A purchasing body for technical colleges and public test laboratories needs a small six-axis industrial robot arm. It will load machines, sort samples and assemble small parts on benches. It buys about 1,000 arms a year under a ten-year framework, so college technicians must be able to change worn or failed pieces with hand tools and set the axes' zero again without measuring equipment.

Trainees make mistakes. If one of the three large axes runs into its end of travel at full speed with full load, only cheap replaceable pieces may suffer. The arm must hold its pose when power fails, and meet ISO 10218-1. It works indoors at 0 to 40 °C, among dust and hands, so no cable may hang outside it.

It bolts to existing bench plates with four M10 threads on a 192 mm square, and runs from an existing controller cabinet. Tools fit ISO 9409-1-31.5-4-M5.

| Need | Target |
|---|---|
| Payload, tool included | 3 kg, centre of mass up to 100 mm ahead of the flange and 80 mm off its axis |
| Reach, swivel axis to wrist centre | 701 mm |
| Travel | swivel ±150°, shoulder 170°, elbow 250°, roll ±170°, bend ±110°, twist ±320° |
| Speed | large axes 160°/s, wrist axes 330°/s |
| Repeatability | ±0.05 mm |
| Mass | 50 kg at most, for two people to lift |
| Width over the arm, facing ahead | 330 mm at most |
| Fixed base behind the swivel axis, sockets included | 310 mm at most |
| Supply | 200 V three-phase, 1 kW |
| For the user, at the forearm | two air lines at 5 bar, 14 signal wires |
| Cost to make, without cabinet | €9,000 at most |

The designer's answer:

**What loads the joints**

The worst case is the arm stretched level. I take 100 mm from swivel to shoulder, a 290 mm lower arm, and an elbow-to-wrist line of √(85² + 300²) = 312 mm: 702 mm in all. The flange lies 90 mm further on.

With estimated link masses, and the wrist bent so that the load hangs furthest out, the shoulder carries (3 × 0.81 + 1.6 × 0.65 + 4.2 × 0.51 + 7.5 × 0.30 + 4 × 0.15) × 9.81 = 83 N m. The elbow carries (3 × 0.52 + 1.6 × 0.36 + 4.2 × 0.22) × 9.81 = 30 N m. At roll and bend, the load's lever is √(190² + 80²) = 206 mm: 6.1 N m, and 6.9 with the wrist's own weight.

**Three layout choices**

| Question | Chosen | Rejected |
|---|---|---|
| Lower arm | One, on the left of the barrels: 298 mm wide | One on each side: a second 39 mm arm would close the ends through which the shoulder and elbow motors go in; set outside their caps, it makes 337 mm, over the limit |
| Swivel drive | Hollow reducer, motor 51 mm off centre | Motor in line: it fills the middle, where the harness must twist |
| Twist motor | In the forearm, with belt and mitre gears | In the wrist: a 40 mm motor can't pass the bend reducer, whose face is 19 mm from the middle. Ahead of that reducer, the stack ends at 25 + 92 + 25 = 142 mm instead of 77 |

The single arm is twisted by the upper arm, which hangs about 110 mm to its side: 16.3 × 9.81 × 0.11 = 18 N m, before any acceleration. A keel between the barrels therefore closes the arm's back into a box with 6 mm walls.

**Drives without lost motion**

A planetary reducer with 3 arcminutes of play would move the flange 0.00087 × 792 = 0.7 mm. All six axes therefore get strain wave reducers, housed with their own crossed-roller bearings. The swivel's spur gears lie ahead of its reducer, so their 0.12 mm of play shrinks to 0.12 / 36.5 / 51 × 792 = 0.05 mm at the flange, or ±0.026.

The third column is rated motor torque, at 3,000 rpm, through the gearing at 70%, less belt and seal losses.

| Axis | Needs, N m | Motor gives | Drive rated / peak | Motor speed at axis speed |
|---|---|---|---|---|
| Swivel, 400 W, 128:1 | 86, to reach 210°/s in 0.3 s with 7 kg m² | 114 | 99 / 281 | 4,490 rpm at 210°/s |
| Shoulder, 400 W, 160:1 | 83 | 142 | 87 / 229 | 4,800 at 180 |
| Elbow, 200 W, 120:1 | 30 | 54 | 52 / 113 | 4,500 at 225 |
| Roll, 150 W, 82:1 | 6.9 | 26 | 9 / 27 | 5,100 at 375 |
| Bend, 50 W, 95:1 | 6.9 | 10.2 | 8.9 / 26 | 5,910 at 375 |
| Twist, 50 W, 70:1 | 2.4 | 6.7 | 5.5 / 16 | 5,830 at 500 |

The motors may turn at 6,000 rpm. Each has a brake, which holds the pose, and an absolute encoder.

**Ends of travel that survive trainees**

The swivel's stop must take about 50 J. A urethane sleeve 50 mm long does that in an estimated 21 mm. A fixed block 22 mm thick, with a sleeve on each side, would take (9 + 11 + 50) / 127 rad = 32° from each direction, and leave ±148°. Instead, a steel slide on a rod sits between two sleeves and gives way under the turret's M12 screw head. Both directions share the same space, and the range is ±170°.

The shoulder and elbow meet urethane buffers 1.5° past their ranges, square on to steel strike plates. Buffers screw out and are renewed after a crash. The wrist axes have no hard stops; their limits are the controller's.

**Materials and processes at 1,000 a year**

The motors and reducers weigh 16.7 kg. The castings come to some 20 kg in aluminium, as an estimate; iron with the same walls would weigh 2.7 times as much and break the 50 kg limit. The cost aim rules out pressure-die tools for six cored bodies, so these are sand-cast. Smaller covers repay a simple metal mould.

| Pieces | Material | Process |
|---|---|---|
| Base, turret, lower arm, elbow housing, forearm, wrist body | A356 | Sand-cast with draft and 2 mm of stock, hardened to T6, milled |
| Arm cover | A356 | Sand-cast, faced |
| Hood, caps, rear cover, forearm covers | A356 | Gravity die-cast, rims faced |
| Roll housing, wrist nose, zero block, shoulder and elbow motor plates | 6061-T6 | Turned or milled |
| Pipes, bevel sleeves, tool flange, stop slide | C45 | Turned or milled |
| Bevel shafts | 42CrMo4 | Turned, journals ground |
| Swivel gear and pinion | 16MnCr5 | Hobbed, case-hardened |
| Panels, lids, straps, strike plates, small motor plates | DC01 | Laser-cut, tapped where needed |
| Loop guards | Acetal | Laser-cut |
| Battery board | FR4 | Etched, components placed |

Motors, reducers, bearings, mitre gears, pulleys, belts, seals, buffers and connectors are bought. Motors and reducers keep the bolt circles and pilots of their frame sizes; shafts, lengths and the two smallest reducers' housings are made to order.

**A harness that twists and rolls inside**

Power, signals, user wires and air enter a panel on the box behind the drum. The lines gather to 17 mm and rise through a pipe lined to 24 mm, where they twist with the swivel. At the shoulder and elbow, those that go on roll in loops round the reducers; a second pipe takes the wrist's and the user's lines through the roll axis. Clips or padded straps grip both ends of every moving length. The power, signal and user wires for the upper arm are made in two halves, joined by couplers under the elbow cap; the air tubes run through whole. Sixteen user wires and two 4 mm air tubes come out on the forearm's right side.

**Assembly, and a technician's afternoon**

1. Join turret and swivel reducer to the base, from below; add the motor.
2. Fit the shoulder drive, then the lower arm.
3. Build the elbow drive into its housing and hang that on the arm.
4. Belt and tension the roll drive on the bench, then put it in through the housing's nose.
5. Bolt on the forearm through its open fork, wire it, and fit the wrist.
6. Add the wrist motors, harness, covers, panel and battery.

A wrist motor comes out through its window with its belt. Swivel and bend are zeroed with a 4 mm pin, shoulder, elbow and roll with a 5 mm key, and twist with a gauge in the flange's pin hole. The battery board has two sockets for packs, so a new pack goes on before the old one comes off.

**Check against the brief**

| Target | Verdict |
|---|---|
| Payload | To be tested. On estimated link masses the steady torques fit, but the shoulder uses 83 of its 87 N m: too close for a guess, so the sum must be repeated with the real masses before release |
| Reach | Met: 702 mm |
| Travel | Met: ±170°, 195°, 280°, ±190°, ±125°, ±360° |
| Speed | To be tested. The gearing allows at least 180 and 375°/s, but lifting the full load at 330°/s takes 6.9 × 5.76 / 0.67 = 59 W from the 50 W bend motor, which it can give only briefly. Its torque at 5,200 rpm and its mean load over a cycle are still to be worked out |
| Repeatability | To be tested; the swivel gears may use half of it |
| Mass | To be weighed; the estimate is 45 kg |
| Width | Met: 298 mm |
| Depth behind axis | Met: 274 mm |
| Supply | 200 V met. The motors add up to 1,250 W, so staying within 1 kW is to be tested on real cycles |
| User lines | Met: two air lines, 16 wires |
| Existing cabinet | Not shown: its amplifiers, encoder inputs and plugs must be compared with the arm's |
| Bench and tool faces | Met: four 11 mm holes on a 192 mm square; four M5 threads on a 31.5 mm circle, with a 40 mm pilot, a 20 mm bore and a 5 mm pin hole |
| Cables inside | Met: every line runs within castings and covers, from the base's panel to the forearm |
| Holding without power | Met: the brakes hold at least twice the load; bend has least to spare, with 0.16 × 95 = 15 N m against 6.9 |
| Crash at full speed | To be tested, once the elbow's horn is settled (see below) |
| Hand-tool service and zeroing | To be tested with technicians |
| Indoor use, 0 to 40 °C, dust | To be tested |
| ISO 10218-1 | To be assessed |
| €9,000 | Not costed; sand castings and laser-cut sheet serve it |

Weak spots, some of them still open:

- A shoulder crash puts an estimated 246 N m into its reducer, above the 229 N m working peak. That peak is for everyday starts and stops; in a rare shock, catalogues allow this size and ratio about 400 N m, of which 246 / 400 = 62% is used.
- An elbow crash puts an estimated 152 MPa into the horn that carries its buffers. As cast, A356 yields at about 85 MPa, so the six large castings are ordered in T6 condition, which yields at about 165 and leaves little to spare: 152 / 165 = 92% is used, on an estimate. This stays open: the horn's root must be calculated with its fillets, and thickened if it falls short.
- The one-sided arm is springy: its first mode is estimated at 26 to 39 Hz with 3 kg.
- With the elbow near +210° and the shoulder back, the forearm can reach the hood. The controller therefore holds the elbow's angle, less the shoulder's forward from upright, to 200° at most: the forearm then dips no more than 20° to the rear and passes about 30 mm above the hood. For the shoulder from -20° to 150°, which is 170°, this limit leaves the elbow -70° to 180°, which is 250°. It doesn't guard the front: with the shoulder at 90° and the elbow at -70°, the wrist would strike the turret's skirt, and lower poses the bench. The controller must bar those poses too; their limits are still to be set.
- Bending the wrist turns the flange by 1° in 50, which the controller corrects.

design.py (build123d, millimetres) builds the pieces and their assembly, and ends with product, the parts list, where each made piece names the folder of its shop programs. Its other words: bodies: what moves as one, the first standing still; joins: how the copies of a body hold; joints: a tree, each at 0 in the pose drawn; flexible: thin and springy; couples: gears, screws, belts and cables; cables: drawn only; order: each copy with the way it comes from, and how far; show: about six seconds of the product at work; stands: false if it is held, hung or bolted down; mounted: what a wall, door or bench holds; yearly: how many are made in a year; spec: the ratings, loads, sizes and flows of such a product; drives: what moves each axis; tools: tool points with their payload. Part 1 of 5:

FILE: design.py
"""Six-axis jointed arm, 3 kg payload, 701 mm reach."""

import math
from collections import defaultdict
from functools import cache
from typing import NamedTuple

from build123d import *


# ---------------------------------------------------------------- Axes
SHOULDER_X, SHOULDER_Z = 100, 300
ARM_L, ELBOW_RISE, FOREARM_L, FLANGE_L = 290, 85, 300, 90
LEAN, RAISE, ROLL, DROOP = -24.5, -0.5, -6, 43

# ---------------------------------------------------------------- Shop sizes
STOCK = 2  # on cast faces that are machined
DRAFT = 1.5
LEAD = 0.5  # lead-in chamfer of seats and spigots
PLAY = 0.02  # off the diameter of a spigot
PITCH = {3: 0.5, 4: 0.7, 5: 0.8, 6: 1, 8: 1.25, 10: 1, 12: 1.75, 20: 1.5}  # M10 and M20 are fine
CLEAR = {3: 3.4, 4: 4.5, 5: 5.5, 6: 6.6, 8: 9}
HEAD = {3: (5.5, 2.5), 4: (7, 3), 5: (8.5, 4), 6: (10, 5), 8: (13, 6), 12: (18, 10)}  # ISO 4762: head, key
SUNK_HEAD = 6.72  # ISO 10642 M3
POINT = 140  # drill point
CORD, GLAND_W, GLAND_H = 1.5, 2, 1.15  # O-rings and their recesses round a pilot: squeezed 23%, filled 77%

UP, DOWN, AHEAD, BACK, FAR, NEAR = (0, 0, 1), (0, 0, -1), (1, 0, 0), (-1, 0, 0), (0, 1, 0), (0, -1, 0)
CUT = Mode.SUBTRACT
ON_FLOOR = (Align.CENTER, Align.CENTER, Align.MIN)


def level(z):
    return Plane.XY.offset(z)


def side(y):
    return Plane.XZ.offset(-y)


def across(x):
    return Plane.YZ.offset(x)


def facing(way, x=0, y=0, z=0):
    """A frame at that point whose Z runs along one of the six ways."""
    return Location(Plane((x, y, z), x_dir=FAR if way[0] else AHEAD, z_dir=way))


def spot(frame, x=0, y=0, z=0):
    return tuple((frame * Pos(x, y, z)).position)


def heading(frame, way):
    return tuple((frame * Pos(way)).position - frame.position)


def polar(r, angle):
    return r * math.cos(math.radians(angle)), r * math.sin(math.radians(angle))


def ring(frame, circle, count, first=0):
    """The points of a bolt circle."""
    return [spot(frame, *polar(circle / 2, first + 360 * k / count)) for k in range(count)]


def lean(height, angle=DRAFT):
    return height * math.tan(math.radians(angle))


def corners(u0, u1, v0, v1, r):
    """The four circles of a rounded rectangle."""
    return [(u1 - r, v0 + r, r), (u1 - r, v1 - r, r), (u0 + r, v1 - r, r), (u0 + r, v0 + r, r)]


def wrap(plane, circles, grow=0):
    """The outline that runs anticlockwise round circles (u, v, r) on their tangents; a negative r is a hollow."""
    circles = [(Vector(u, v), r + grow) for u, v, r in circles]
    with BuildSketch(plane) as sketch:
        if len(circles) == 1:
            with Locations(circles[0][0]):
                Circle(circles[0][1])
        else:
            runs = []
            for (a, ra), (b, rb) in zip(circles, circles[1:] + circles[:1]):
                out = (b - a).normalized().rotate(Axis.Z, -math.degrees(math.acos((ra - rb) / (b - a).length)))
                runs.append((a + out * ra, b + out * rb))
            with BuildLine():
                for (start, end), (onward, _) in zip(runs, runs[1:] + runs[:1]):
                    Line(start, end)
                    if (onward - end).length > 1e-6:
                        TangentArc(end, onward, tangent=end - start)
            make_face()
    return sketch.sketch


def outline(plane, points):
    """A polygon; a corner (u, v, r) is rounded."""
    with BuildSketch(plane) as sketch:
        with BuildLine():
            Polyline(*[p[:2] for p in points], close=True)
        make_face()
        for u, v, r in (p for p in points if len(p) == 3):
            fillet(sketch.vertices().sort_by_distance((u, v, 0))[0], r)
    return sketch.sketch


def spin(profile, frame=Location(), mode=Mode.ADD):
    """Revolves a half section (r, z) about the frame's Z."""
    revolve(outline(Plane(frame * Location(Plane.XZ)), profile), Axis(frame), mode=mode)


def prism(plane, circles, height, way, draft=0, mode=Mode.ADD):
    """Extrudes a wrapped outline along a way, with draft."""
    if draft:
        end = Plane(Pos(Vector(way) * height) * Location(plane))
        loft([wrap(plane, circles), wrap(end, circles, -lean(height, draft))], ruled=True, mode=mode)
    else:
        extrude(wrap(plane, circles), height, dir=way, mode=mode)


def rim_at(part, axis, end):
    """The edge round the face at one end (0 or -1) of a piece."""
    return part.faces().sort_by(axis)[end].outer_wire().edges()


class Holes(NamedTuple):
    """Like holes. kind: drill (clearance), sink (countersunk), tap, ream, seat (flat floor) or bore (a fit, with its lead-in)."""

    name: str
    kind: str
    at: list
    way: tuple
    d: float
    depth: float
    through: bool = False
    island: float = 0  # what a seat leaves standing in its middle
    point: float = POINT

    @property
    def core(self):
        """Diameter and full depth of the drill that goes before a tap or reamer."""
        if self.kind == "tap":
            return round((self.d - PITCH[self.d]) * 20 + 0.01) / 20, self.depth + min(3 * PITCH[self.d], 3)
        return self.d - 0.2, self.depth + 1

    @property
    def floors(self):
        return [tuple(Vector(p) + Vector(self.way) * self.depth) for p in self.at]

    @property
    def section(self):
        r = self.d / 2
        if self.island:
            return [(self.island / 2, 0), (r, 0), (r, self.depth), (self.island / 2, self.depth)]
        lead = {"bore": LEAD, "sink": SUNK_HEAD / 2 - r}.get(self.kind)
        mouth = [(r + lead, 0), (r, lead)] if lead else [(r, 0)]
        end = [(0, self.depth)]
        if self.kind in ("tap", "ream") and not self.through:
            d, depth = self.core
            end = [(d / 2, self.depth), (d / 2, depth), (0, depth + d / 2 / math.tan(math.radians(POINT / 2)))]
        if self.kind == "drill" and not self.through:
            end = [(0, self.depth + r / math.tan(math.radians(self.point / 2)))]
        return [(0, 0), *mouth, (r, self.depth), *end]


def ring_recess(pilot):
    """The recess for an O-ring round the mouth of a pilot."""
    return Holes(f"O-ring recess, {pilot.name}", "seat", pilot.at, pilot.way, pilot.d + 2 * GLAND_W, GLAND_H)


class Notches(NamedTuple):
    """Screw pockets, open to the rim of a cover: (u, v, angle of the opening), from the top down to a floor."""

    at: list
    width: float
    floor: float
    top: float
    reach: float = 12


def notch(pockets):
    for u, v, angle in pockets.at:
        du, dv = polar(pockets.reach, angle)
        prism(level(pockets.floor), [(u, v, pockets.width / 2), (u + du, v + dv, pockets.width / 2)], pockets.top - pockets.floor + 1, UP, mode=CUT)


def trim(way, at):
    """Faces the piece off: all goes that lies beyond that coordinate, looking along the way."""
    split(bisect_by=Plane([abs(w) * at for w in way], z_dir=way), keep=Keep.BOTTOM)


def on(plane, points):
    return [tuple(plane.from_local_coords(p[:2])) for p in points]


def machine(*groups):
    """Cuts the holes from the piece that is being built."""
    tools = []
    for holes in groups:
        tool = Solid.revolve(outline(Plane.XZ, holes.section).face(), 360, Axis.Z)
        tools += [Plane(p, z_dir=holes.way) * tool for p in holes.at]
    if tools:
        add(tools, mode=CUT)


# ---------------------------------------------------------------- Bought drives: the bolt circles and pilots of their frame sizes, with shafts, lengths and size 14 housings as ordered
class Motor(NamedTuple):
    """Its origin is the middle of the flange face, the shaft points along Z and the sockets stand on the X side."""

    square: float
    length: float
    flange: float
    pilot: float
    pilot_h: float
    circle: float
    screw: int
    ears: int
    shaft: float
    shaft_l: float
    socket: float


class CupGear(NamedTuple):
    """A housed strain wave gear. Its origin is the input face of the flange, and the output lies along Z."""

    flange_d: float
    flange_t: float
    circle: float
    screws: int
    screw: int
    pilot: float
    pilot_h: float
    body_d: float
    length: float
    cup_d: float
    out_d: float
    out_t: float
    out_circle: float
    out_screws: int
    out_screw: int
    out_bore: float
    pin: float  # x of the dowel in its output
    vent: float = 0  # x of the grease vent through its output


class HatGear(NamedTuple):
    """A hollow strain wave gear. Its origin is the outer face of the large flange, and the small face lies along Z."""

    flange_d: float
    flange_t: float
    circle: float
    screws: int
    screw: int
    pilot: float
    pilot_h: float
    length: float
    hat_d: float
    small_d: float
    small_circle: float
    small_screws: int
    thread_l: float
    shaft: float
    shaft_l: float
    bore: float


MOTOR_400 = Motor(60, 138, 6, 50, 3, 70, 5, 4, 14, 30, 8)
MOTOR_200 = Motor(60, 120, 6, 50, 3, 70, 5, 4, 14, 20, 8)
MOTOR_150 = Motor(40, 128, 5, 30, 2.5, 46, 4, 2, 8, 17, 3.5)
MOTOR_50 = Motor(40, 92, 5, 30, 2.5, 46, 4, 2, 6, 14, 3.5)
GEAR_1 = HatGear(142, 24, 132, 12, 5, 110, 3, 46, 82, 114, 100, 16, 10, 45, 24, 36)
GEAR_2 = CupGear(107, 10, 96, 10, 5, 67, 3, 86, 36.5, 62, 63, 15, 42, 8, 8, 14, 27.5, -25.5)
GEAR_3 = CupGear(93, 10, 82, 8, 5, 56, 3, 72, 36.5, 50, 52, 13, 32, 8, 6, 12, 22, -21)
GEAR_4 = HatGear(80, 14, 74, 12, 3, 58, 2, 40, 44, 62, 54, 16, 9, 25, 39, 19)  # closed by its own bearings and seals, and greased for life
GEAR_5 = CupGear(65, 3.5, 58, 6, 3, 0, 0, 50, 28.5, 36, 39, 9, 20, 8, 3, 0, -16)  # the same; its input shaft runs in two ball bearings
GEAR_6 = CupGear(65, 5, 58, 6, 3, 50, 3, 48, 25, 36, 32, 10, 12, 4, 4, 6, -12.5)
KEY_W, KEY_L, KEY_OUT = 5, 12, 2  # DIN 6885 A 5 x 5
FLAT = 0.5  # depth of the flats on small shafts
DOWEL_D, DOWEL_L, DOWEL_DEPTH = 3, 10, 5.3

# ---------------------------------------------------------------- Zeroing
# A pin goes through two holes at the swivel and at the bend; a round-nosed key lies in two grooves at the shoulder, the elbow and the roll.
# At the twist, a gauge on the flange's pin hole enters the nose's top screw pocket.
ZERO_PIN, ZERO_KEY, ZERO_DEPTH, ZERO_L = 4, 5, 2, 7
ELBOW_ZERO, SHOULDER_ZERO = (58, 100), (72, 235)  # the radius of both grooves' floors, and their angle
SWIVEL_ZERO, BEND_ZERO = (106, 135), (20, 27)  # radius and angle, and x and z

# ---------------------------------------------------------------- Base
FOOT_W, FOOT_T, FOOT_R, FOOT_BOLTS, FOOT_HOLE = 228, 10, 20, 192, 11
FOOT_PIN_X, FOOT_PIN_D = 78, 8
FOOT_PAD_W, FOOT_PAD_OUT = 70, 2  # in the middle of the near edge and of the front edge
FOOT_SPOT, FOOT_RELIEF = 21, 30  # for ISO 7089 M10 washers; the cut runs on up the wall of the box
DRUM_R, DRUM_TOP, DRUM_WALL = 113, 130, 10
BOX_X, BOX_W, BOX_BOTTOM, BOX_TOP, BOX_WALL = -250, 172, 3, 108, 8
BOX_MOUTH = (-69, 69, 19, 92)
DECK_LOW, DECK_Z, DECK_RIM = 52, 64, 3
WELL_D, DECK_BORE = 176, 40
# The swivel's stop lies in a trough of the box: a steel slide on a rod, between two urethane sleeves. One sleeve takes the 50 J of the stretched arm, its load
# and the rotor at full speed in 21 mm, with 300 N m on average
TROUGH_W, TROUGH_L, TROUGH_FLOOR, TROUGH_WALL = 35, 121, 78, 7
ROD_X, ROD_Z, ROD_D, ROD_L, ROD_END, ROD_HOLE, ROD_SCREW_Y = -130.5, 95, 12, 160, -76, 12.2, 72
SLIDE_W, SLIDE_T, SLIDE_TOP, STOP_SLEEVE = 31, 22, 120.5, (12.5, 25, 50)
BATTERY_X, BATTERY_Z, BATTERY_WINDOW, BATTERY_SCREWS = -190, 52, (-21.5, 21.5, -28, 28), [(0, -33.5), (0, 33.5)]  # in the box's far side
PANEL_W, PANEL_H, PANEL_T, PANEL_Z = 164, 98, 4, 55.5

# ---------------------------------------------------------------- Turret
SKIRT_R, SKIRT_LOW, SKIRT_CEILING, SKIRT_CROWN, SKIRT_WALL = 140, 124, 137, 149, 9
HUB_Z, HUB_R = DECK_Z + GEAR_1.length, 75
GEAR_ROOM_TOP, FLOOR_Z, PAD_Z = 135, 145, 146
MODULE, GEAR_TEETH, PINION_TEETH, BACKLASH = 1, 73, 29, 0.06
MOTOR_1_X = -MODULE * (GEAR_TEETH + PINION_TEETH) / 2
CAP_Y, SEAM_Y, SEAT_Y, BARREL_END = -150, -108, 65, 107  # shoulder and elbow alike
BARREL_R, COLLAR_R, COLLAR_Y, BARREL_WALL, BARREL_MOUTH = 67.5, 75, 46, 6, 52
BULKHEAD_T, PLATE_T = 10, 10
PLATE_2_HUB_D, PLATE_2_HUB_L = 82, 20
PEDESTAL = [  # height; circles at its near toe, front, far side and back
    (140, [(52, -94, 24), (54, 0, 68), (56, 50, 19), (38, 0, 12)]),
    (185, [(58, -80, 24), (55, 0, 67), (56, 49, 19), (38, 0, 12)]),
    (230, [(72, -66, 32), (64, 0, 66), (60, 48, 19), (40, 0, 12)]),
    (290, [(96, -46, 48), (96, 0, 58), (76, 44, 19), (54, 0, 12)]),
]
PEDESTAL_WALL = 8
HOOD_BACK, HOOD_FRONT, HOOD_W, HOOD_TOP, HOOD_R, HOOD_WALL = -102, 22, 132, 295, 20, 4
HOOD_LUGS, HOOD_LUG_R, HOOD_LUG_T = [(-18, -72), (-18, 72), (-108, -30), (-108, 30)], 8, 6
WALL_LEAN, VENT_Y = 3, -42
HOOD_PLATE, HOOD_PLUGS = (-83, -47, 30, 88), [(-24, 28), (-24, 61)]  # x and height on the hood's near side
HOOD_PLATE_T, HOOD_GAP = 2.5, 2
GREASE_PORTS = [(-27, -38), (-27, 38)]  # inlet and vent of the swivel's gear room
STOP_PIN_X, STOP_PIN_Z, STOP_PIN, STOP_PIN_L = 127, 122, 12, 16  # the head of this cap screw meets the stop's slide, a degree past the swivel's range
SHOULDER_RANGE, OVERRUN = (-45, 150), 1.5  # from upright, forward
STOP_R, STOP_Y, STOP_W, STRIKE_ANGLE = 87, 89, 28, 31  # the buffers' circle, the width of the elbow's stop lug, and the strike faces from the arm's middle
BUFFER_D, BUFFER_H, BUFFER_STUD = 18, 12, 10  # the elbow's
SHOULDER_BUFFER_D, SHOULDER_BUFFER_H = 20, 30  # its length lies behind the pedestal
RIB_W, RIB_FILLET, SADDLE_H, SADDLE_R = 24, 5, 8, 30  # the two lugs are the ends of one rib with a saddle, which stops short of the zeroing groove
STOPS = [(SHOULDER_RANGE[1] + OVERRUN + STRIKE_ANGLE, 1), (SHOULDER_RANGE[0] - OVERRUN - STRIKE_ANGLE, -1)]  # angle and way

# ---------------------------------------------------------------- Lower arm
ARM_IN, ARM_RIM, ARM_OUT, ARM_WALL = 109, 140, 148, 5
ARM_ROOT_R, ARM_TIP_R, ARM_WAIST = 74.5, 60.5, 48
ARM_HUB_Y, ARM_DECK, KEEL_WALL = 124, 128, 6  # the ends are solid up to the deck, which closes the keel between them to a box
KEEL_Y, KEEL_W, KEEL_ROOT_W = 73, 46, 86
TAIL_L, TAIL_W = 83, 40
STRIKE_W, STRIKE_H, STRIKE_T, STRIKE_HOLES = 26, 18, 2.5, [(-6, 0), (6, 0)]
ARM_OUTLINE = [(0, 0, ARM_ROOT_R), (ARM_WAIST + 120, 112, -120), (ARM_WAIST + 120, 215, -120), (0, ARM_L, ARM_TIP_R), (-ARM_WAIST - 120, 215, -120), (-ARM_WAIST - 120, 112, -120)]
ARM_SCREWS = [(x, z, 0 if x > 0 else 180) for x in (-40, 40) for z in (112, 165, 215)]
TAIL_SCREW = (0, -76)
ELBOW_RANGE = (-70, 210)
LUG_CIRCLE, LUG_Y, LUG_HALF, LUG_END = 72, 72, 13, 82  # the stop lug under the elbow's drum: the circle of its strike plates, their angle from its middle, and its reach
ELBOW_STOPS = [(180 + LUG_HALF, ELBOW_RANGE[0] - OVERRUN, -1), (180 - LUG_HALF, ELBOW_RANGE[1] + OVERRUN, 1)]  # a face of the lug, the elbow's angle when it meets, and its buffer's way
HORN_Y = 62  # the end of the horn behind the drum, which carries those two buffers
HORN_FLARE, HORN_WAIST_Y = 64, 90  # beyond the lug's path, both its flanks flare into the arm's tip

# ---------------------------------------------------------------- Elbow housing
ELBOW_BACK, ELBOW_SEAM, NOSE_X, NOSE_R, ELBOW_WALL = -146, -87, 56, 58, 6
ELBOW_ROWS = [  # x, half width, bottom, top, corner radius
    (ELBOW_SEAM - STOCK, 56, -6, 143.5, 20),
    (-25, 59, -43, 145.5, 26),
    (0, 60, -47, 146.5, 30),
    (NOSE_X + STOCK, NOSE_R, ELBOW_RISE - NOSE_R, ELBOW_RISE + NOSE_R, NOSE_R - 0.5),
]
LOBE_END, NECK_R, DRUM_3_R, DRUM_3_WALL = -30, 50, 60, 4.5
ELBOW_CAP = [(0, -2, 60), (-48, 60, 20), (-50, -2, 24)]
LOBE_RIB = [(-96, 62, 3), (-80, 69, 6), (-48, 63, 4)]  # under the lobe: y, depth and radius
ELBOW_CAP_SCREWS = [(49, -21, -21), (7, 50, 82), (-56, 69, 132), (-42, -33, 224)]
REAR_SCREWS, REAR_RISE = [(48, 114, 0), (-48, 114, 180), (-45, 6, 225), (45, 6, 315)], 34
EYE_Y, EYE_D, EYE_TOP, EYE_FOOT, EYE_THREAD = 24, 24, 162, 135, 17  # for M8 eyebolts, DIN 580 or JIS B 1168
RING_END = 78
BLOCK_L, BLOCK_W, BLOCK_H, BLOCK_SEAT, BLOCK_SCREWS = 20, 28, 17, 56, 16

# ---------------------------------------------------------------- Forearm and wrist
ROOT_X, ROOT_R, ROOT_WALL_X = 80, 55, 90
ZERO_LUG = (ROOT_X + 1, ROOT_X + 12, ROOT_R - 12, BLOCK_SEAT + BLOCK_H - 1)  # faces the zero block
FORE_H, FORE_SIDE, FORE_WALL = 48, 44, 6
FORK_X, FORK_GAP, BOSS_GAP, BOSS_R = 225, 37.5, 29.5, 38
COVER_X, STEP_X, COVER_HIGH, COVER_LOW, COVER_WALL = 159, 230, 67, 61, 3.5
COVER_SCREWS = [(167, -40, 225), (167, 40, 135), (255, -41, 270), (255, 41, 90), (341.5, 0, 0)]
SERVICE_Y, SERVICE_PAD = -58, (101, 157, -30, 45)
WRIST_HUB_R, WRIST_HALF, WRIST_FACE, WRIST_R = 34, 27.5, 52, 35
TIP_X, TIP_R = 83, 30
WRIST_OUT_Y, WRIST_WALL_Y = 19, 15
SLEEVE_PILOT, SLEEVE_SEAT, SLEEVE_BACK, SLEEVE_CIRCLE = 27, 28.5, 38.5, 36  # from the wrist centre
SLEEVE_NOSE, SLEEVE_END, SHAFT_END = 19.5, 46.5, 56.4
SHAFT_SHOULDER = 48.5  # carries the pulley or the wave generator
SMALL_BEARING, SMALL_BEARINGS_AT = (8, 16, 5), (21.5, 35.5)  # 688
FORK_BEARING = (45, 58, 7)  # 6809
BEVEL_TEETH, BEVEL_TOE, BEVEL_BACK, BEVEL_END, BEVEL_SCREW_Z = 20, 6.6, 13, 19, 16
BEVEL_BACKLASH, SHIM_T = 0.03, 0.3  # off each gear's teeth; the shims are picked to set the mesh

# ---------------------------------------------------------------- Belts, 3M
BELT_PITCH, BELT_W, BELT_T, PITCH_LINE = 3, 6, 1.3, 0.38
PULLEY_W, PULLEY_RIM, PULLEY_HUB = 6.6, 0.7, 6
GROOVE_R, GROOVE_DEPTH, GROOVE_EDGE = 0.9, 1.25, 0.3  # HTD 3M
PULLEY_HALF = PULLEY_W / 2 + PULLEY_RIM
WRIST_BELT_Y, WRIST_BELT_SPAN, WRIST_MOTOR_Z = SHAFT_SHOULDER + PULLEY_HALF, 105, 20.5
WRIST_MOTOR_X = FOREARM_L - math.sqrt(WRIST_BELT_SPAN**2 - WRIST_MOTOR_Z**2)
ROLL_MOTOR, ROLL_BELT_X = (-25, -32), 7
ROLL_BACK, ROLL_SEAT, ROLL_SPIGOT, POST_L, MOTOR_PLATE_T = 33, 42, 96, 35, 4


# ---------------------------------------------------------------- Harness clips: one at each end of every length that twists or rolls
class Clip(NamedTuple):
    """A rubber-lined P-clip. Its origin is the foot of its screw, and the bundle runs along X."""

    bore: float

    @property
    def reach(self):
        return self.bore / 2 + 7

    def centre(self, along=0):
        return along, self.reach, self.bore / 2 + CLIP_T


CLIP_W, CLIP_T, CLIP_EAR = 12, 2.5, 1.6
SWIVEL_CLIP, ARM_CLIP, ROLL_CLIP = Clip(16), Clip(13), Clip(12)  # their linings squeeze bundles that gather to 17.1, 13.5 and 12.4
TURRET_CLIP, SHOULDER_POST, ELBOW_POST, REAR_CLIP = (15, 203), (47, 198), (5, -46), (40, 48)  # y and z; radius and angle; on the roll motor's plate; y and z
FORE_POST, FORE_POST_L, FORE_POST_SEAT = (112, -ROLL_CLIP.reach), 30, 50  # x and z
FORE_POST_Y = ROLL_CLIP.centre()[2] + FORE_POST_L

# ================================================================ Castings: each is a skin with its stock, less a room
SHOULDER_AXIS = facing(FAR, SHOULDER_X, 0, SHOULDER_Z)
ELBOW_AXIS = facing(FAR)


@cache
def base_skin():
    with BuildPart() as skin:
        box = corners(BOX_X - STOCK - 2, 0, -BOX_W / 2, BOX_W / 2, 5)
        prism(level(BOX_BOTTOM), box, BOX_TOP - BOX_BOTTOM, UP, 1)
        fillet(rim_at(skin, Axis.Z, -1), 3)
        top = DRUM_R - lean(DRUM_TOP - FOOT_T, 1)
        spin([(0, BOX_BOTTOM), (DRUM_R, BOX_BOTTOM), (DRUM_R, FOOT_T), (top, DRUM_TOP, 2), (0, DRUM_TOP)])
        fillet(skin.edges(Select.NEW).filter_by_position(Axis.Z, BOX_BOTTOM + 1, DRUM_TOP), 5)
        foot = corners(-FOOT_W / 2, FOOT_W / 2, -FOOT_W / 2, FOOT_W / 2, FOOT_R)
        prism(level(BOX_BOTTOM), foot, FOOT_T - BOX_BOTTOM, UP, 2)
        prism(level(BOX_BOTTOM), foot, BOX_BOTTOM + STOCK, DOWN, 2)
        half, edge = FOOT_PAD_W / 2, FOOT_W / 2 + FOOT_PAD_OUT
        for pad in (corners(-half, half, -edge, 15 - edge, 2), corners(edge - 15, edge, -half, half, 2)):
            prism(level(BOX_BOTTOM), pad, FOOT_T - BOX_BOTTOM, UP, 2)
            prism(level(BOX_BOTTOM), pad, BOX_BOTTOM + STOCK, DOWN, 2)
        prism(level(BOX_TOP + 6), corners(ROD_X - TROUGH_W / 2, ROD_X + TROUGH_W / 2, -TROUGH_L / 2, TROUGH_L / 2, 3), BOX_TOP + 6 - TROUGH_FLOOR, DOWN, DRAFT, CUT)
    return skin.part


@cache
def base_room():
    inside, boss = DRUM_R - DRUM_WALL, GEAR_1.small_d / 2 + 7
    with BuildPart() as room:
        y, top = BOX_W / 2 - BOX_WALL - 1, BOX_TOP - BOX_WALL
        prism(across(BOX_X + 12), corners(-y, y, BOX_BOTTOM + BOX_WALL, top, 6), -BOX_X - 12, AHEAD)
        spin([(0, DECK_LOW), (DRUM_R - 1, DECK_LOW), (DRUM_R - 1, DRUM_TOP), (0, DRUM_TOP)], mode=CUT)
        extrude(wrap(side(0), corners(ROD_X - TROUGH_W / 2 - TROUGH_WALL, -60, TROUGH_FLOOR - TROUGH_WALL, BOX_TOP + 10, 8)), y + 1, both=True, mode=CUT)
        for way in (-1, 1):  # cored out between the trough and the drum
            prism(level(DECK_LOW), [(-103.5, way * 51, 2.5), (-88, way * 73.5, 3), (-103, way * 73.5, 3)][::way], top - DECK_LOW - 1, UP)
        prism(across(BOX_X - 10), corners(*BOX_MOUTH, 8), 30, AHEAD)
        prism(side(y - 1), [(BATTERY_X + u, BATTERY_Z + v, r) for u, v, r in corners(*BATTERY_WINDOW, 4)], BOX_WALL + 10, FAR)
        spin([(0, -10), (WELL_D / 2, -10), (WELL_D / 2, FOOT_T + 1, 2), (inside, FOOT_T + 1, 5), (inside, DECK_LOW, 5), (boss + 3, DECK_LOW), (boss, DECK_LOW - STOCK),
              (DECK_BORE / 2 - STOCK, DECK_LOW - STOCK), (DECK_BORE / 2 - STOCK, DECK_Z + STOCK), (boss - 9, DECK_Z + STOCK), (boss - 9, DECK_Z + DECK_RIM + STOCK),
              (boss, DECK_Z + DECK_RIM + STOCK), (boss + 4, DECK_Z - 2), (inside, DECK_Z - 2, 5), (inside, DRUM_TOP + 10), (0, DRUM_TOP + 10)])
        prism(level(DRUM_TOP - 16), [(*polar(*SWIVEL_ZERO), 7)], 16, UP, mode=CUT)
    return room.part


def clock(r, angle, x=0, z=0):
    """A point of the side view, at an angle from upright toward the front."""
    dz, dx = polar(r, angle)
    return x + dx, z + dz


def on_stop(angle, way, circles, x=0, z=0):
    """Circles of the side view, given as (out along the radius at that angle, round from it by that way, r)."""
    return [(*clock(out, angle, *clock(way * ahead, angle + 90, x, z)), r) for out, ahead, r in circles]


def stop_face(angle, way, r=STOP_R, y=STOP_Y):
    """A frame on the buffers' circle. Its Z runs round the circle by that way, and leans with the castings' draft."""
    return Rot(0, angle, 0) * Location(Plane((0, y, r), x_dir=FAR, z_dir=(way, 0, 0))) * Rot(0, -DRAFT, 0)


def hood_seat(grow=0):
    return corners(HOOD_BACK - grow, HOOD_FRONT + 60, -HOOD_W / 2 - grow, HOOD_W / 2 + grow, HOOD_R + grow)


def behind_wall(gap=0):
    """In side view, all that lies behind the turret's leaning back wall."""
    low, high = FLOOR_Z - 30, HOOD_TOP + 30
    return outline(side(0), [(-200, low), (HOOD_FRONT - gap + lean(FLOOR_Z - low, WALL_LEAN), low), (HOOD_FRONT - gap - lean(high - FLOOR_Z, WALL_LEAN), high), (-200, high)])


def stop_rib():
    """The rib whose two ends carry the shoulder's buffers, rounded into the collar all round."""
    start = STOP_Y - STOP_W / 2
    face, crest = SHOULDER_BUFFER_H / math.cos(math.radians(DRAFT)) - lean(STOP_W / 2) + 3, STOP_R + SHOULDER_BUFFER_D / 2 - 3
    lug = [(crest - 3, face + 14, 3), (crest, face, 3), (COLLAR_R + 2, face - 5.5, -2.5), (COLLAR_R - 6, 10, 3), (COLLAR_R - 19, 10, 3)]
    front, rear = [on_stop(angle, way, lug, SHOULDER_X, SHOULDER_Z)[::way] for angle, way in STOPS]
    saddle = (*clock(COLLAR_R + SADDLE_H + SADDLE_R, 180 + sum(SHOULDER_RANGE) / 2, SHOULDER_X, SHOULDER_Z), -SADDLE_R)
    with BuildPart() as rib:
        prism(side(SEAT_Y), [(SHOULDER_X, SHOULDER_Z, COLLAR_R - 1)], BARREL_END - SEAT_Y, FAR, 1)
        prism(side(start), [*front, *rear, saddle], RIB_W, FAR, DRAFT)
        fillet(rib.edges(Select.NEW), RIB_FILLET)
    return rib.part


@cache
def turret_skin():
    with BuildPart() as wall:
        crown = lean(HOOD_W / 2)
        back = [(-HOOD_W / 2, FLOOR_Z - 3), (HOOD_W / 2, FLOOR_Z - 3), (HOOD_W / 2 - 3, HOOD_TOP - crown, 16), (0, HOOD_TOP), (3 - HOOD_W / 2, HOOD_TOP - crown, 16)]
        extrude(outline(across(0), back), 50, dir=AHEAD)
        extrude(behind_wall(), 100, both=True, mode=CUT)
        extrude(outline(level(0), [(50, 0), (48, HOOD_W / 2), (60, 100), (60, -100), (48, -HOOD_W / 2)]), HOOD_TOP + 1, dir=UP, mode=CUT)
    with BuildPart() as skirt:
        spin([(0, SKIRT_LOW), (SKIRT_R, SKIRT_LOW, 2), (SKIRT_R, SKIRT_CROWN + 1), (0, SKIRT_CROWN + 1)])
        far = SKIRT_R + 10
        roof = [(-far, SKIRT_LOW), (far, SKIRT_LOW), (far, SKIRT_CROWN - lean(far)), (0, SKIRT_CROWN, 300), (-far, SKIRT_CROWN - lean(far))]
        extrude(outline(across(0), roof), far, both=True, mode=Mode.INTERSECT)
        fillet([e for e in skirt.edges() if e.center().Z > SKIRT_CEILING + 5 and math.hypot(*tuple(e @ 0.5)[:2]) > SKIRT_R - 1], 5)
    with BuildPart() as skin:
        middle = BARREL_R + lean(-SEAM_Y, 1)
        spin([(0, SEAM_Y - STOCK), (BARREL_R, SEAM_Y - STOCK), (middle, 0), (middle - 1, COLLAR_Y - 8, 8), (COLLAR_R, COLLAR_Y + 2, 8),
              (COLLAR_R - 1, BARREL_END + STOCK), (0, BARREL_END + STOCK)], SHOULDER_AXIS)
        loft([wrap(level(z), circles) for z, circles in PEDESTAL])
        fillet(skin.edges(Select.NEW), 10)
        add(skirt.part)
        fillet(skin.edges(Select.NEW), 6)
        add(wall.part)
        spin([(0, HUB_Z - STOCK), (HUB_R, HUB_Z - STOCK), (HUB_R, SKIRT_LOW + 1), (0, SKIRT_LOW + 1)])
        prism(level(STOP_PIN_Z - STOCK), [(STOP_PIN_X, 0, STOP_PIN)], SKIRT_CEILING - STOP_PIN_Z, UP)
        add(stop_rib())
    return skin.part


CABLE_SLOT_2 = (58.2, 122, 160, 8)  # radius, from and to (from upright, forward), width


TURRET_WINDOW = (162, 278)
MOTOR_PAD = corners(MOTOR_1_X - 31, MOTOR_1_X + 30, -31, 31, 6)


def arc_slot(plane, centre, r, start, end, width):
    """A slot round a centre; its angles count from the plane's v toward its u."""
    with BuildSketch(plane) as sketch:
        SlotArc(Edge.make_circle(r, Plane((*centre, 0)), 90 - end, 90 - start), width)
    return sketch.sketch


@cache
def turret_room():
    with BuildPart() as room:
        inside, collar, bore = BARREL_R - BARREL_WALL + 1, COLLAR_R - BARREL_WALL, PLATE_2_HUB_D / 2 - STOCK
        bulkhead, seat = SEAT_Y - BULKHEAD_T, GEAR_2.flange_d / 2 + 1
        spin([(0, SEAM_Y - 10), (BARREL_MOUTH, SEAM_Y - 10), (BARREL_MOUTH, SEAM_Y + 13), (inside, SEAM_Y + 20, 5), (inside, bulkhead, 4), (bore, bulkhead), (bore, SEAT_Y + STOCK),
              (seat - 1, SEAT_Y + STOCK), (seat - 1, SEAT_Y - 0.5), (collar, SEAT_Y - 0.5, 3), (collar, BARREL_END + 10), (0, BARREL_END + 10)], SHOULDER_AXIS)
        rows = [(max(z, SKIRT_CROWN + 1), circles) for z, circles in PEDESTAL]
        loft([wrap(level(z), circles, -PEDESTAL_WALL - 1) for z, circles in rows])
        extrude(arc_slot(side(bulkhead - 6), (SHOULDER_X, SHOULDER_Z), *CABLE_SLOT_2), BULKHEAD_T + 9, dir=FAR)
        prism(across(HOOD_FRONT - 10), corners(-30, 30, *TURRET_WINDOW, 12), 50, AHEAD)
        prism(across(HOOD_FRONT - 10), [(*TURRET_CLIP, 6.5), (36, TURRET_CLIP[1], 10)], 22, AHEAD, mode=CUT)
    return room.part


@cache
def motor_floor():
    """The flat under the hood, round the raised pad of the swivel motor."""
    with BuildPart() as room:
        prism(level(FLOOR_Z), hood_seat(15), 12, UP)
        extrude(behind_wall(0.2), 100, both=True, mode=Mode.INTERSECT)
        prism(level(FLOOR_Z - 1), MOTOR_PAD, PAD_Z + STOCK - FLOOR_Z + 1, UP, mode=CUT)
    return room.part


@cache
def turret_underside():
    """The hollow under the skirt and the gear room."""
    with BuildPart() as room:
        lip, ceiling, bore = SKIRT_R - SKIRT_WALL, SKIRT_CEILING, GEAR_1.pilot / 2 - STOCK
        spin([(HUB_R, HUB_Z - 10), (lip, HUB_Z - 10), (lip, ceiling, 4), (HUB_R, ceiling, 8)])
        prism(level(STOP_PIN_Z - STOCK), [(STOP_PIN_X, 0, STOP_PIN)], 30, UP, mode=CUT)
        spin([(0, HUB_Z - 10), (bore, HUB_Z - 10), (bore, GEAR_ROOM_TOP, 4), (0, GEAR_ROOM_TOP)])
    return room.part


def keel(inset=0):
    """The lower arm's belly between the two barrels; with an inset, its hollow."""
    with BuildPart() as belly:
        slope = (KEEL_ROOT_W - KEEL_W) / 2 / (ARM_IN - KEEL_Y)
        top, shift = ARM_DECK - inset if inset else ARM_IN + 1, inset * math.hypot(1, slope)
        half = lambda y: KEEL_W / 2 + slope * (y - KEEL_Y) - shift
        flank = [(half(KEEL_Y + inset), KEEL_Y + inset, 10 - inset), *([(half(ARM_IN + 5), ARM_IN + 5, 5), (half(ARM_IN + 5), top, 3)] if inset else [(half(top), top)])]
        extrude(outline(level(COLLAR_R + 6), [(-x, *rest) for x, *rest in flank[::-1]] + flank), ARM_L - 120, dir=UP)
        for z, r in ((0, COLLAR_R + 2 + inset), (ARM_L, DRUM_3_R + 2 + inset)):
            end = [(r + 4, ARM_IN - 8, 10), (r + 14, top + 1), (0, top + 1)] if inset else [(r, ARM_IN, 3), (r - 4, ARM_IN), (r - 4, top + 1), (0, top + 1)]
            spin([(0, KEEL_Y - 1), (r + lean(top - KEEL_Y), KEEL_Y - 1), *end], facing(FAR, z=z), CUT)
        r, y = LUG_END + 3 + inset, LUG_Y + STOP_W / 2 + 2 + inset
        spin([(0, KEEL_Y - 1), (r + 3, KEEL_Y - 1), (r, y, 5 + inset), (0, y)], facing(FAR, z=ARM_L), CUT)  # lets the elbow's stop lug pass
    return belly.part


def keel_root():
    """The block at the keel's foot that meets the shoulder's buffers, rounded into the arm all round."""
    face = lean(ARM_IN + 1 - STOP_Y) - STRIKE_T / math.cos(math.radians(DRAFT))
    edge = [(COLLAR_R + 6, face - 4, 4), (STOP_R + STRIKE_H / 2 - 3, face - 3, 3)]
    with BuildPart() as block:
        prism(side(ARM_IN), corners(-ARM_ROOT_R, ARM_ROOT_R, 0, ARM_L / 2, 1), 2, FAR)
        prism(side(ARM_IN + 1), [(0, 0, -COLLAR_R - 2), *on_stop(STRIKE_ANGLE, 1, edge), *on_stop(-STRIKE_ANGLE, -1, edge)[::-1]], ARM_IN + 1 - KEEL_Y, NEAR, DRAFT)
        fillet(block.edges(Select.NEW), 3)
        trim(FAR, ARM_IN)
    return block.part


def horn(flare=0):
    """The outline of the post for the elbow's buffers, at the lower arm's rim"""
    face = lean(ARM_RIM + STOCK - LUG_Y) - BUFFER_H / math.cos(math.radians(DRAFT)) - 3
    edge = [(DRUM_3_R - 8 - flare / 2, face + flare, 3), (LUG_END, face, 3)]
    (low, first, _), (high, second, _) = ELBOW_STOPS
    return on_stop(high - second, 1, edge, 0, ARM_L) + on_stop(low - first, -1, edge, 0, ARM_L)[::-1]


ARM_STRAPS, STRAP_POSTS, STRAP_Y, CORE_WINDOWS, CORE_WINDOW_D = (135, 190), 26, 137, (114, 162), 24
STRAP_SCREWS, ARM_EARTH = [(x, z) for z in ARM_STRAPS for x in (-STRAP_POSTS, STRAP_POSTS)], (20, 131, 162.5)
ARM_SPINES = [[(0, 0, 44), (-24, 78, 18), (-48, 88, 8), (-70, 0, 8), (-62, -20, 8)], [(0, ARM_L, 34), (28, 229, 14), (46, 224, 8), (54, 268, 8)]]  # stand beside the harness's way, from the hubs onto the box
HORN_ANGLE = -sum(ELBOW_RANGE) / 2
HORN_SCREW = clock(LUG_CIRCLE, HORN_ANGLE, 0, ARM_L)


@cache
def arm_room():
    top = ARM_RIM + STOCK
    with BuildPart() as trough:
        loft([wrap(side(top + 1), ARM_OUTLINE, -ARM_WALL), wrap(side(ARM_DECK), ARM_OUTLINE, -ARM_WALL - lean(top - ARM_DECK))], ruled=True)
        for spine in ARM_SPINES:
            prism(side(ARM_DECK - 1), spine, top - ARM_DECK + 1, FAR, 3, CUT)
        for x, y, z, r in [*[(x, ARM_RIM, z, 7) for x, z, _ in ARM_SCREWS], *[(x, STRAP_Y, z, 6) for x, z in STRAP_SCREWS], (*ARM_EARTH, 6)]:
            prism(side(ARM_DECK - 1), [(x, z, r)], y + STOCK - ARM_DECK + 1, FAR, 3, CUT)
        for z, gear in ((0, GEAR_2), (ARM_L, GEAR_3)):
            prism(side(top), [(0, z, gear.out_d / 2 - 1)], top - ARM_HUB_Y - STOCK, NEAR, 3)
        add(keel(KEEL_WALL))
        for z in CORE_WINDOWS:
            prism(side(ARM_DECK), [(0, z, CORE_WINDOW_D / 2)], KEEL_WALL + 1, NEAR, 3)
    return trough.part


@cache
def arm_skin():
    top = ARM_RIM + STOCK
    with BuildPart() as post:
        rows = ((top, HORN_FLARE), (ARM_IN, HORN_FLARE), (HORN_WAIST_Y, 0), (HORN_Y, 0))
        loft([wrap(side(y), horn(flare), -lean(top - y)) for y, flare in rows], ruled=True)
        spin([(0, HORN_Y), (DRUM_3_R + 2 + lean(ARM_IN - HORN_Y), HORN_Y), (DRUM_3_R + 2, ARM_IN, 1.5), (0, ARM_IN)], facing(FAR, z=ARM_L), CUT)
    with BuildPart() as arm:
        prism(side(top), ARM_OUTLINE, top - ARM_IN, NEAR, DRAFT)
        fillet(rim_at(arm, Axis.Y, 0), 2)
        add([keel(), keel_root(), post.part])
        for z, gear in ((0, GEAR_2), (ARM_L, GEAR_3)):
            prism(side(ARM_IN), [(0, z, gear.body_d / 2 + 2)], STOCK, NEAR, 5)
        prism(side(top), corners(-TAIL_W / 2, TAIL_W / 2, -TAIL_L, -60, 5), top - ARM_IN - 5, NEAR, 3)
    return arm.part


def elbow_body(inset=0):
    rows = [wrap(across(x), corners(-y, y, low, high, r), -inset) for x, y, low, high, r in ELBOW_ROWS]
    with BuildPart() as body:
        loft(rows, ruled=True)
    return body.part


ELBOW_STRIKES = [stop_face(face, -way, LUG_CIRCLE, LUG_Y) * Rot(0, 2 * DRAFT, 0) * Pos(0, 0, -STRIKE_T) for face, _, way in ELBOW_STOPS]


@cache
def elbow_skin():
    with BuildPart() as lug:
        for way in (AHEAD, BACK):
            prism(across(0), corners(LUG_Y - STOP_W / 2, LUG_Y + STOP_W / 2, 1 - LUG_END, -NECK_R, 3), 20, way, DRAFT)
        for frame in ELBOW_STRIKES:
            split(bisect_by=Plane(frame), keep=Keep.BOTTOM)
    with BuildPart() as lobe:
        loft([wrap(side(SEAM_Y - STOCK), ELBOW_CAP), wrap(side(LOBE_END), ELBOW_CAP, 2.5)], ruled=True)
        fillet(rim_at(lobe, Axis.Y, -1), 16)
    with BuildPart() as skin:
        spin([(0, -45), (NECK_R, -45), (NECK_R, 24, 10), (NECK_R + 4, 34, 10), (NECK_R + 4, 48, 6), (DRUM_3_R, 56, 6), (DRUM_3_R, BARREL_END + STOCK), (0, BARREL_END + STOCK)], ELBOW_AXIS)
        add(elbow_body())
        fillet(skin.edges(Select.NEW), 4)
        add(lobe.part)
        fillet(skin.edges(Select.NEW), 6)
        for y in (-EYE_Y, EYE_Y):
            spin([(0, EYE_FOOT), (EYE_D / 2 + 2, EYE_FOOT), (EYE_D / 2, EYE_TOP + 1), (0, EYE_TOP + 3)], Pos(0, y, 0))
            fillet(skin.edges(Select.NEW), 3)
        add(lug.part)
        loft([wrap(side(y), [(0, r - low, r)]) for y, low, r in LOBE_RIB], ruled=True)
    return skin.part


CABLE_SLOT_3 = (51.2, 260, 313, 7.6)
JUNCTION_LUGS, EARTH_LUG = [(-25, 61), (4, -51)], (26, -46)


@cache
def elbow_room():
    bulkhead, inside = SEAT_Y - BULKHEAD_T, DRUM_3_R - DRUM_3_WALL
    with BuildPart() as mouth:
        loft([wrap(side(SEAM_Y - 10), ELBOW_CAP, -ELBOW_WALL), wrap(side(-50), ELBOW_CAP, 1 - ELBOW_WALL), wrap(side(-39), ELBOW_CAP, -13)], ruled=True)
        for x, z, *_ in [*ELBOW_CAP_SCREWS, *JUNCTION_LUGS, EARTH_LUG]:
            prism(side(SEAM_Y - 11), [(x, z, 8)], 26, FAR, mode=CUT)
    with BuildPart() as room:
        add(elbow_body(ELBOW_WALL))
        for y, z, _ in REAR_SCREWS:
            prism(across(ELBOW_SEAM - 10), [(y, z, 8)], 26, AHEAD, mode=CUT)
        prism(across(ELBOW_SEAM - 10), [(*REAR_CLIP, 7), (REAR_CLIP[0] + 14, REAR_CLIP[1], 9)], 24, AHEAD, mode=CUT)
        spin([(NOSE_R - 12, NOSE_X - 13), (NOSE_R + 20, NOSE_X - 13 - 20), (NOSE_R + 20, NOSE_X + 5), (NOSE_R - 12, NOSE_X + 5)], facing(AHEAD, z=ELBOW_RISE), CUT)
        for y in (-EYE_Y, EYE_Y):
            prism(level(EYE_FOOT), [(0, y, EYE_D / 2 - 2)], EYE_TOP - EYE_FOOT, UP, mode=CUT)
        add(mouth.part)
        spin([(0, -45), (NECK_R - ELBOW_WALL + 0.5, -45), (NECK_R - ELBOW_WALL + 0.5, 28), (NECK_R - 2, 36), (NECK_R - 2, bulkhead, 3), (0, bulkhead)], ELBOW_AXIS)
        seat = GEAR_3.flange_d / 2 - 1
        spin([(0, SEAT_Y + STOCK), (seat, SEAT_Y + STOCK), (seat, SEAT_Y + 4), (inside, SEAT_Y + 4, 3), (inside, BARREL_END + 10), (0, BARREL_END + 10)], ELBOW_AXIS)
        half = MOTOR_200.square / 2 + 1.5
        prism(side(bulkhead - 5), corners(-half, half, -half, half, 7), 20, FAR)
        extrude(arc_slot(side(bulkhead - 12), (0, 0), *CABLE_SLOT_3), 32, dir=FAR)
    return room.part


FORE_OUTLINE = [(FOREARM_L, 0, FORE_H), (COVER_X - 4, FORE_H - 4, 4), (COVER_X - 4, 4 - FORE_H, 4)]
FORE_ROWS = [(ROOT_X + 12, 50, 46, 42), (118, 53, 47, 20), (COVER_X, 55, FORE_H + 0.5, 12), (COVER_X + 3, 42, FORE_H - 2, 10)]  # x, half width, half height, corner radius
WINDOW_X, HATCH = (173, 219), 31
BAY_X, BAYS = 163, [(6.5, 34.5), (-34.5, -20.5)]  # widen each window: one lets a motor in with its plugs on, the other lets the earth out
FORK_BORES = [(FAR, GEAR_5.body_d), (NEAR, FORK_BEARING[1])]


def fore_section(x, y, z, r, inset=0):
    """A rounded section whose top and bottom rise to the parting."""
    crown = lean(y - r) + 0.1
    low, high = corners(-y, y, crown - z, z - crown, r)[::3], corners(-y, y, crown - z, z - crown, r)[1:3]
    return wrap(across(x), [low[0], high[0], (0, z - r, r), high[1], low[1], (0, r - z, r)], -inset)

@cache
def forearm_skin():
    with BuildPart() as skin:
        for way in (FAR, NEAR):
            loft([wrap(side(0), FORE_OUTLINE, 1), wrap(side(way[1] * (FORE_SIDE + STOCK)), FORE_OUTLINE)], ruled=True)
        loft([fore_section(*row) for row in FORE_ROWS], ruled=True)
        spin([(0, ROOT_X - STOCK), (ROOT_R, ROOT_X - STOCK), (ROOT_R, ROOT_X + 9, 3), (ROOT_R - 12, ROOT_X + 18), (0, ROOT_X + 20)], facing(AHEAD))
        prism(side(-20), corners(*SERVICE_PAD, 10), -20 - SERVICE_Y + STOCK, NEAR, DRAFT)
        for way in (FAR, NEAR):
            prism(side(0), corners(*ZERO_LUG, 2), BLOCK_W / 4, way, DRAFT)
    return skin.part


@cache
def fork_gap():
    with BuildPart() as gap:
        prism(level(-70), corners(FORK_X, FOREARM_L + 70, -FORK_GAP, FORK_GAP, 1), 140, UP)
        for way, bore in FORK_BORES:
            spin([(0, BOSS_GAP), (BOSS_R, BOSS_GAP, 1), (BOSS_R + 0.5, FORK_GAP + 1), (0, FORK_GAP + 1)], facing(way, FOREARM_L), CUT)
            prism(side(0), [(FOREARM_L, 0, bore / 2 - STOCK)], FORE_SIDE + 10, way)
    return gap.part


@cache
def forearm_room():
    with BuildPart() as room:
        y, z = FORE_SIDE - FORE_WALL - 1, FORE_H - FORE_WALL
        loft([wrap(across(ROOT_WALL_X + STOCK), corners(-y, y, 4 - z, z - 4, 30)), wrap(across(120), corners(-y - 8, y + 8, 1 - z, z - 1, 14)),
              wrap(across(COVER_X - 14), corners(-y - 9, y + 9, -z, z, 8)), wrap(across(COVER_X - 5), corners(-y, y, -z, z, 8)), wrap(across(WINDOW_X[0] + 8), corners(-y, y, -z, z, 8))], ruled=True)
        prism(side(-60), corners(*WINDOW_X, -z - 0.5, z + 0.5, 2), 120, FAR)
        for way in (FAR, NEAR):
            for bay in BAYS:
                prism(side(0), corners(BAY_X, WINDOW_X[0] + 8, *sorted(way[1] * z for z in bay), 4), 60, way)
        prism(side(FORE_POST_Y), [(*FORE_POST, 6)], 12, FAR, -10, CUT)
        prism(across(WINDOW_X[1] - 5), corners(-HATCH, HATCH, -HATCH, HATCH, 14), 20, AHEAD)
        prism(across(ROOT_X - 10), [(0, 0, 16)], 30, AHEAD)
    return room.part


@cache
def wrist_skin():
    with BuildPart() as skin:
        hub = [(0, 0, WRIST_HUB_R), (WRIST_FACE - 12, -WRIST_HUB_R + 7, 6), (WRIST_FACE - 12, WRIST_HUB_R - 7, 6)]
        prism(side(0), hub, WRIST_HALF + STOCK + 1, FAR, DRAFT)
        prism(side(0), hub, WRIST_HALF + STOCK + 1, NEAR, DRAFT)
        spin([(0, 30), (WRIST_HALF - 2, 36), (WRIST_R, 42, 2), (WRIST_R, WRIST_FACE + STOCK), (0, WRIST_FACE + STOCK)], facing(AHEAD))
    return skin.part


@cache
def wrist_room():
    with BuildPart() as room:
        throat = SLEEVE_PILOT / 2 - STOCK
        spin([(0, 0), (throat, 0), (throat, SLEEVE_SEAT + STOCK), (GEAR_6.pilot / 2 - STOCK, SLEEVE_SEAT + STOCK), (GEAR_6.pilot / 2 - STOCK, WRIST_FACE + 10), (0, WRIST_FACE + 10)], facing(AHEAD))
        prism(side(WRIST_WALL_Y - STOCK), [(0, 0, throat + 0.5)], 55, NEAR)
    return room.part


class Cover(NamedTuple):
    skin: Part
    room: Part


def dish(rim, top, depth, wall, edge, lugs=(), lug_r=9, step=None, seat=None):
    """A cast cover with its rim's stock under z = 0: rim and top are wrapped outlines, and lugs stand inside for its screws.
    A lug (u, v, angle) runs out to the wall. With a seat, it has a pocket down to that height and is cored from below."""
    shells = []
    for inset in (0, wall):
        with BuildPart() as shell:
            loft([wrap(level(-STOCK), rim, -inset), wrap(level(depth - inset), top, -inset - lean(depth - inset, 2))], ruled=True)
            if step:
                x, low = step
                ramp = [(x - inset / 3 - 16, depth + 4 - inset), (x - inset / 3 - 4, depth + 4 - inset), (x - inset / 3 + 8, low - inset, 10), (400, low - inset), (400, 60), (x - 16, 60)]
                extrude(outline(side(0), ramp), 100, both=True, mode=CUT)
            sides = [f for f in shell.faces() if abs(f.normal_at().Z) < 0.7]
            roofs = [e for f in shell.faces() if f.normal_at().Z > 0.7 for e in f.edges()]
            fillet([e for e in roofs if any(e.is_same(s) for f in sides for s in f.edges())], max(edge - inset, 2))
            for u, v, opening in lugs:
                du, dv = polar(12, opening)
                if inset:
                    prism(level(-STOCK - 1), [(u, v, lug_r), (u + du, v + dv, lug_r)], depth + STOCK + 1, UP, -2, CUT)
                elif seat:
                    prism(level(seat + SPOT), [(u, v, POCKET_R), (u + du, v + dv, POCKET_R)], depth - seat, UP, -2, CUT)
            for u, v, _ in lugs if inset and seat else ():
                prism(level(-STOCK), [(u, v, POCKET_R - 0.3)], STOCK + seat - wall + SPOT, UP, 2)
        shells.append(shell.part)
    return Cover(*shells)


CAP_DEPTH, CAP_WALL, CAP_EDGE, CAP_SEAT, REAR_SEAT = SEAM_Y - CAP_Y, 4, 11, 16, 7
POCKET_R, LUG_R, SPOT = 4.5, 8, 0.5
SHOULDER_CAP_SCREWS = [(*polar(59.5, a), a) for a in (0, 90, 180, 270)]


@cache
def shoulder_cap_casting():
    rim = [(0, 0, BARREL_R)]
    return dish(rim, rim, CAP_DEPTH, CAP_WALL, CAP_EDGE, SHOULDER_CAP_SCREWS, LUG_R, seat=CAP_SEAT)


@cache
def elbow_cap_casting():
    return dish(ELBOW_CAP, ELBOW_CAP, CAP_DEPTH, CAP_WALL, CAP_EDGE - 3, ELBOW_CAP_SCREWS, LUG_R, seat=CAP_SEAT)


@cache
def rear_cover_casting():
    _, y, low, high, r = ELBOW_ROWS[0]
    return dish(corners(-y, y, low, high, r), corners(-y, y, low + REAR_RISE, high, r), ELBOW_SEAM - ELBOW_BACK, CAP_WALL, 7, REAR_SCREWS, LUG_R, seat=REAR_SEAT)


@cache
def arm_cover_casting():
    shell = dish(ARM_OUTLINE, ARM_OUTLINE, ARM_OUT - ARM_RIM, CAP_WALL, 7, ARM_SCREWS, 5.5)
    with BuildPart() as skin:
        add(shell.skin)
        prism(level(-STOCK), corners(-TAIL_W / 2, TAIL_W / 2, -TAIL_L, 6 - ARM_ROOT_R, 5), STOCK + 5, UP, 3)
        prism(level(-STOCK), [(*clock(r, -HORN_ANGLE, 0, ARM_L), 9) for r in (ARM_TIP_R - 4, LUG_CIRCLE)], STOCK + 5, UP, 3)
    return Cover(skin.part, shell.room)


@cache
def forearm_cover_casting():
    rim = [(FOREARM_L, 0, FORE_H), (COVER_X + 10, FORE_H - 10, 10), (COVER_X + 10, 10 - FORE_H, 10)]
    return dish(rim, rim, COVER_HIGH - FORE_SIDE, COVER_WALL, 6, COVER_SCREWS, 5.5, (STEP_X, COVER_LOW - FORE_SIDE))


@cache
def hood_casting():
    """The hood is open toward the turret's back wall."""
    height = HOOD_TOP - FLOOR_Z
    shell = dish(hood_seat(), [(u, v, r + lean(height, 1)) for u, v, r in hood_seat()], height, HOOD_WALL, 16)
    with BuildPart() as skin:
        add(shell.skin)
        for x, y in HOOD_LUGS:
            root = (x, math.copysign(HOOD_W / 2 - 2, y)) if abs(y) > HOOD_W / 2 else (HOOD_BACK + 2, y)
            along = Vector(HOOD_LUG_R + 2, 0) if abs(y) > HOOD_W / 2 else Vector(0, HOOD_LUG_R + 2)
            along *= 1 if along.cross(Vector(x, y) - Vector(root)).Z > 0 else -1
            ends = [(*tuple(Vector(root) + along * k)[:2], 1) for k in (-1, 1)]
            prism(level(-STOCK), [*ends, (x, y, HOOD_LUG_R - 1)], HOOD_LUG_T + STOCK, UP, 2)
        extrude(Pos(0, 0, -FLOOR_Z) * behind_wall(HOOD_GAP), 100, both=True, mode=Mode.INTERSECT)
    return Cover(skin.part, shell.room)

# ================================================================ The castings, machined
def dowel_spot(frame, gear):
    """Where a reducer's dowel stands: between two screws of its output."""
    if isinstance(gear, HatGear):
        return ring(frame, gear.small_circle, 1)
    return [spot(frame, gear.pin)]


def zero_groove(centre, floor, angle, y, way):
    """A groove in a rim, down to a floor of that radius, from its end face along the axis."""
    return Holes("zeroing groove", "seat", on(side(y), [clock(floor + ZERO_KEY / 2, angle, *centre)]), way, ZERO_KEY, ZERO_L)


def buffer_stud(frame):
    return Holes("buffer stud", "tap", [spot(frame)], heading(frame, DOWN), 6, BUFFER_STUD + 1.5)


def strike_screws(frame):
    return Holes("strike plate screws", "tap", [spot(frame, u, v) for u, v in STRIKE_HOLES], heading(frame, DOWN), 3, 6.5)


def output_ring(frame, gear):
    if isinstance(gear, HatGear):
        return ring(frame, gear.small_circle, gear.small_screws, 180 / gear.small_screws)
    return ring(frame, gear.out_circle, gear.out_screws, 180 / gear.out_screws)


def flange_ring(frame, gear):
    return ring(frame, gear.circle, gear.screws, 180 / gear.screws)


def motor_ring(frame, motor):
    return ring(frame, motor.circle, motor.ears, 45)


PIPE_1, PIPE_4 = (30, 26, 50, 3), (18, 16, 44, 2)  # outside, bore, flange, its thickness
PANEL_SCREWS = [(u, v) for u in (-76, 0, 76) for v in (-43, 43)]
FOOT_BOLTS_AT = [(x, y) for x in (-FOOT_BOLTS / 2, FOOT_BOLTS / 2) for y in (-FOOT_BOLTS / 2, FOOT_BOLTS / 2)]
DECK_SCREWS = Holes("swivel reducer screws", "drill", output_ring(Pos(0, 0, DECK_LOW), GEAR_1), UP, CLEAR[5], DECK_Z - DECK_LOW, True)
BASE_EARTH, BASE_CLIP = (-22, -28, DECK_LOW), (-32, SWIVEL_CLIP.reach, DECK_LOW)  # on the bare face under the deck
BASE_BELOW = [
    Holes("face under the deck", "seat", [(0, 0, DECK_LOW - STOCK)], UP, GEAR_1.small_d, STOCK),
    Holes("cable bore", "seat", [(0, 0, DECK_LOW)], UP, DECK_BORE, DECK_Z - DECK_LOW + STOCK, True),
    DECK_SCREWS,
    Holes("earth and clip screws", "tap", [BASE_EARTH, BASE_CLIP], UP, 4, 7.5),
    Holes("floor bolts", "drill", on(level(0), FOOT_BOLTS_AT), UP, FOOT_HOLE, FOOT_T, True),
    Holes("locating holes", "ream", [*[(x, -FOOT_BOLTS / 2, 0) for x in (-FOOT_PIN_X, FOOT_PIN_X)], (FOOT_BOLTS / 2, FOOT_PIN_X, 0)], UP, FOOT_PIN_D, FOOT_T, True),
]
PIPE_SEAT = Holes("seat of the cable pipe", "bore", [(0, 0, DECK_Z - GLAND_H)], DOWN, PIPE_1[2], PIPE_1[3] - GLAND_H)  # in the floor of an O-ring's recess
BASE_ABOVE = [
    Holes("rim of the deck", "seat", [(0, 0, DECK_Z + DECK_RIM + STOCK)], DOWN, GEAR_1.small_d + 20, STOCK),
    Holes("reducer seat", "bore", [(0, 0, DECK_Z + DECK_RIM)], DOWN, GEAR_1.small_d, DECK_RIM),
    ring_recess(PIPE_SEAT)._replace(at=[(0, 0, DECK_Z)]),
    PIPE_SEAT,
    Holes("dowel", "ream", dowel_spot(Pos(0, 0, DECK_Z), GEAR_1), DOWN, DOWEL_D, DOWEL_DEPTH),  # clocks the swivel reducer
    Holes("spot faces", "seat", on(level(FOOT_T + FOOT_RELIEF), FOOT_BOLTS_AT), DOWN, FOOT_SPOT, FOOT_RELIEF + 0.5),
    Holes("zeroing hole", "ream", [(*polar(*SWIVEL_ZERO), DRUM_TOP)], DOWN, ZERO_PIN, 8),
    Holes("set screw of the stop rod", "tap", [(ROD_X, ROD_SCREW_Y, BOX_TOP)], DOWN, 4, BOX_TOP - ROD_Z - ROD_D / 2 + 1.5),
]
BASE_BEHIND = [Holes("panel screws", "tap", [(BOX_X, u, PANEL_Z + v) for u, v in PANEL_SCREWS], AHEAD, 4, 8.5)]
BATTERY_AT = Pos(BATTERY_X, BOX_W / 2 - lean(BATTERY_Z - BOX_BOTTOM, 1), BATTERY_Z) * Rot(1, 0, 0) * facing(FAR) * Rot(0, 0, 180)
BASE_JIG = [
    Holes("stop rod", "drill", [(ROD_X, ROD_END + ROD_L + 1, ROD_Z)], NEAR, ROD_HOLE, ROD_L + 1, point=118),
    Holes("battery plate screws", "tap", [spot(BATTERY_AT, u, v) for u, v in BATTERY_SCREWS], heading(BATTERY_AT, DOWN), 3, BOX_WALL + 1.5, True),
]
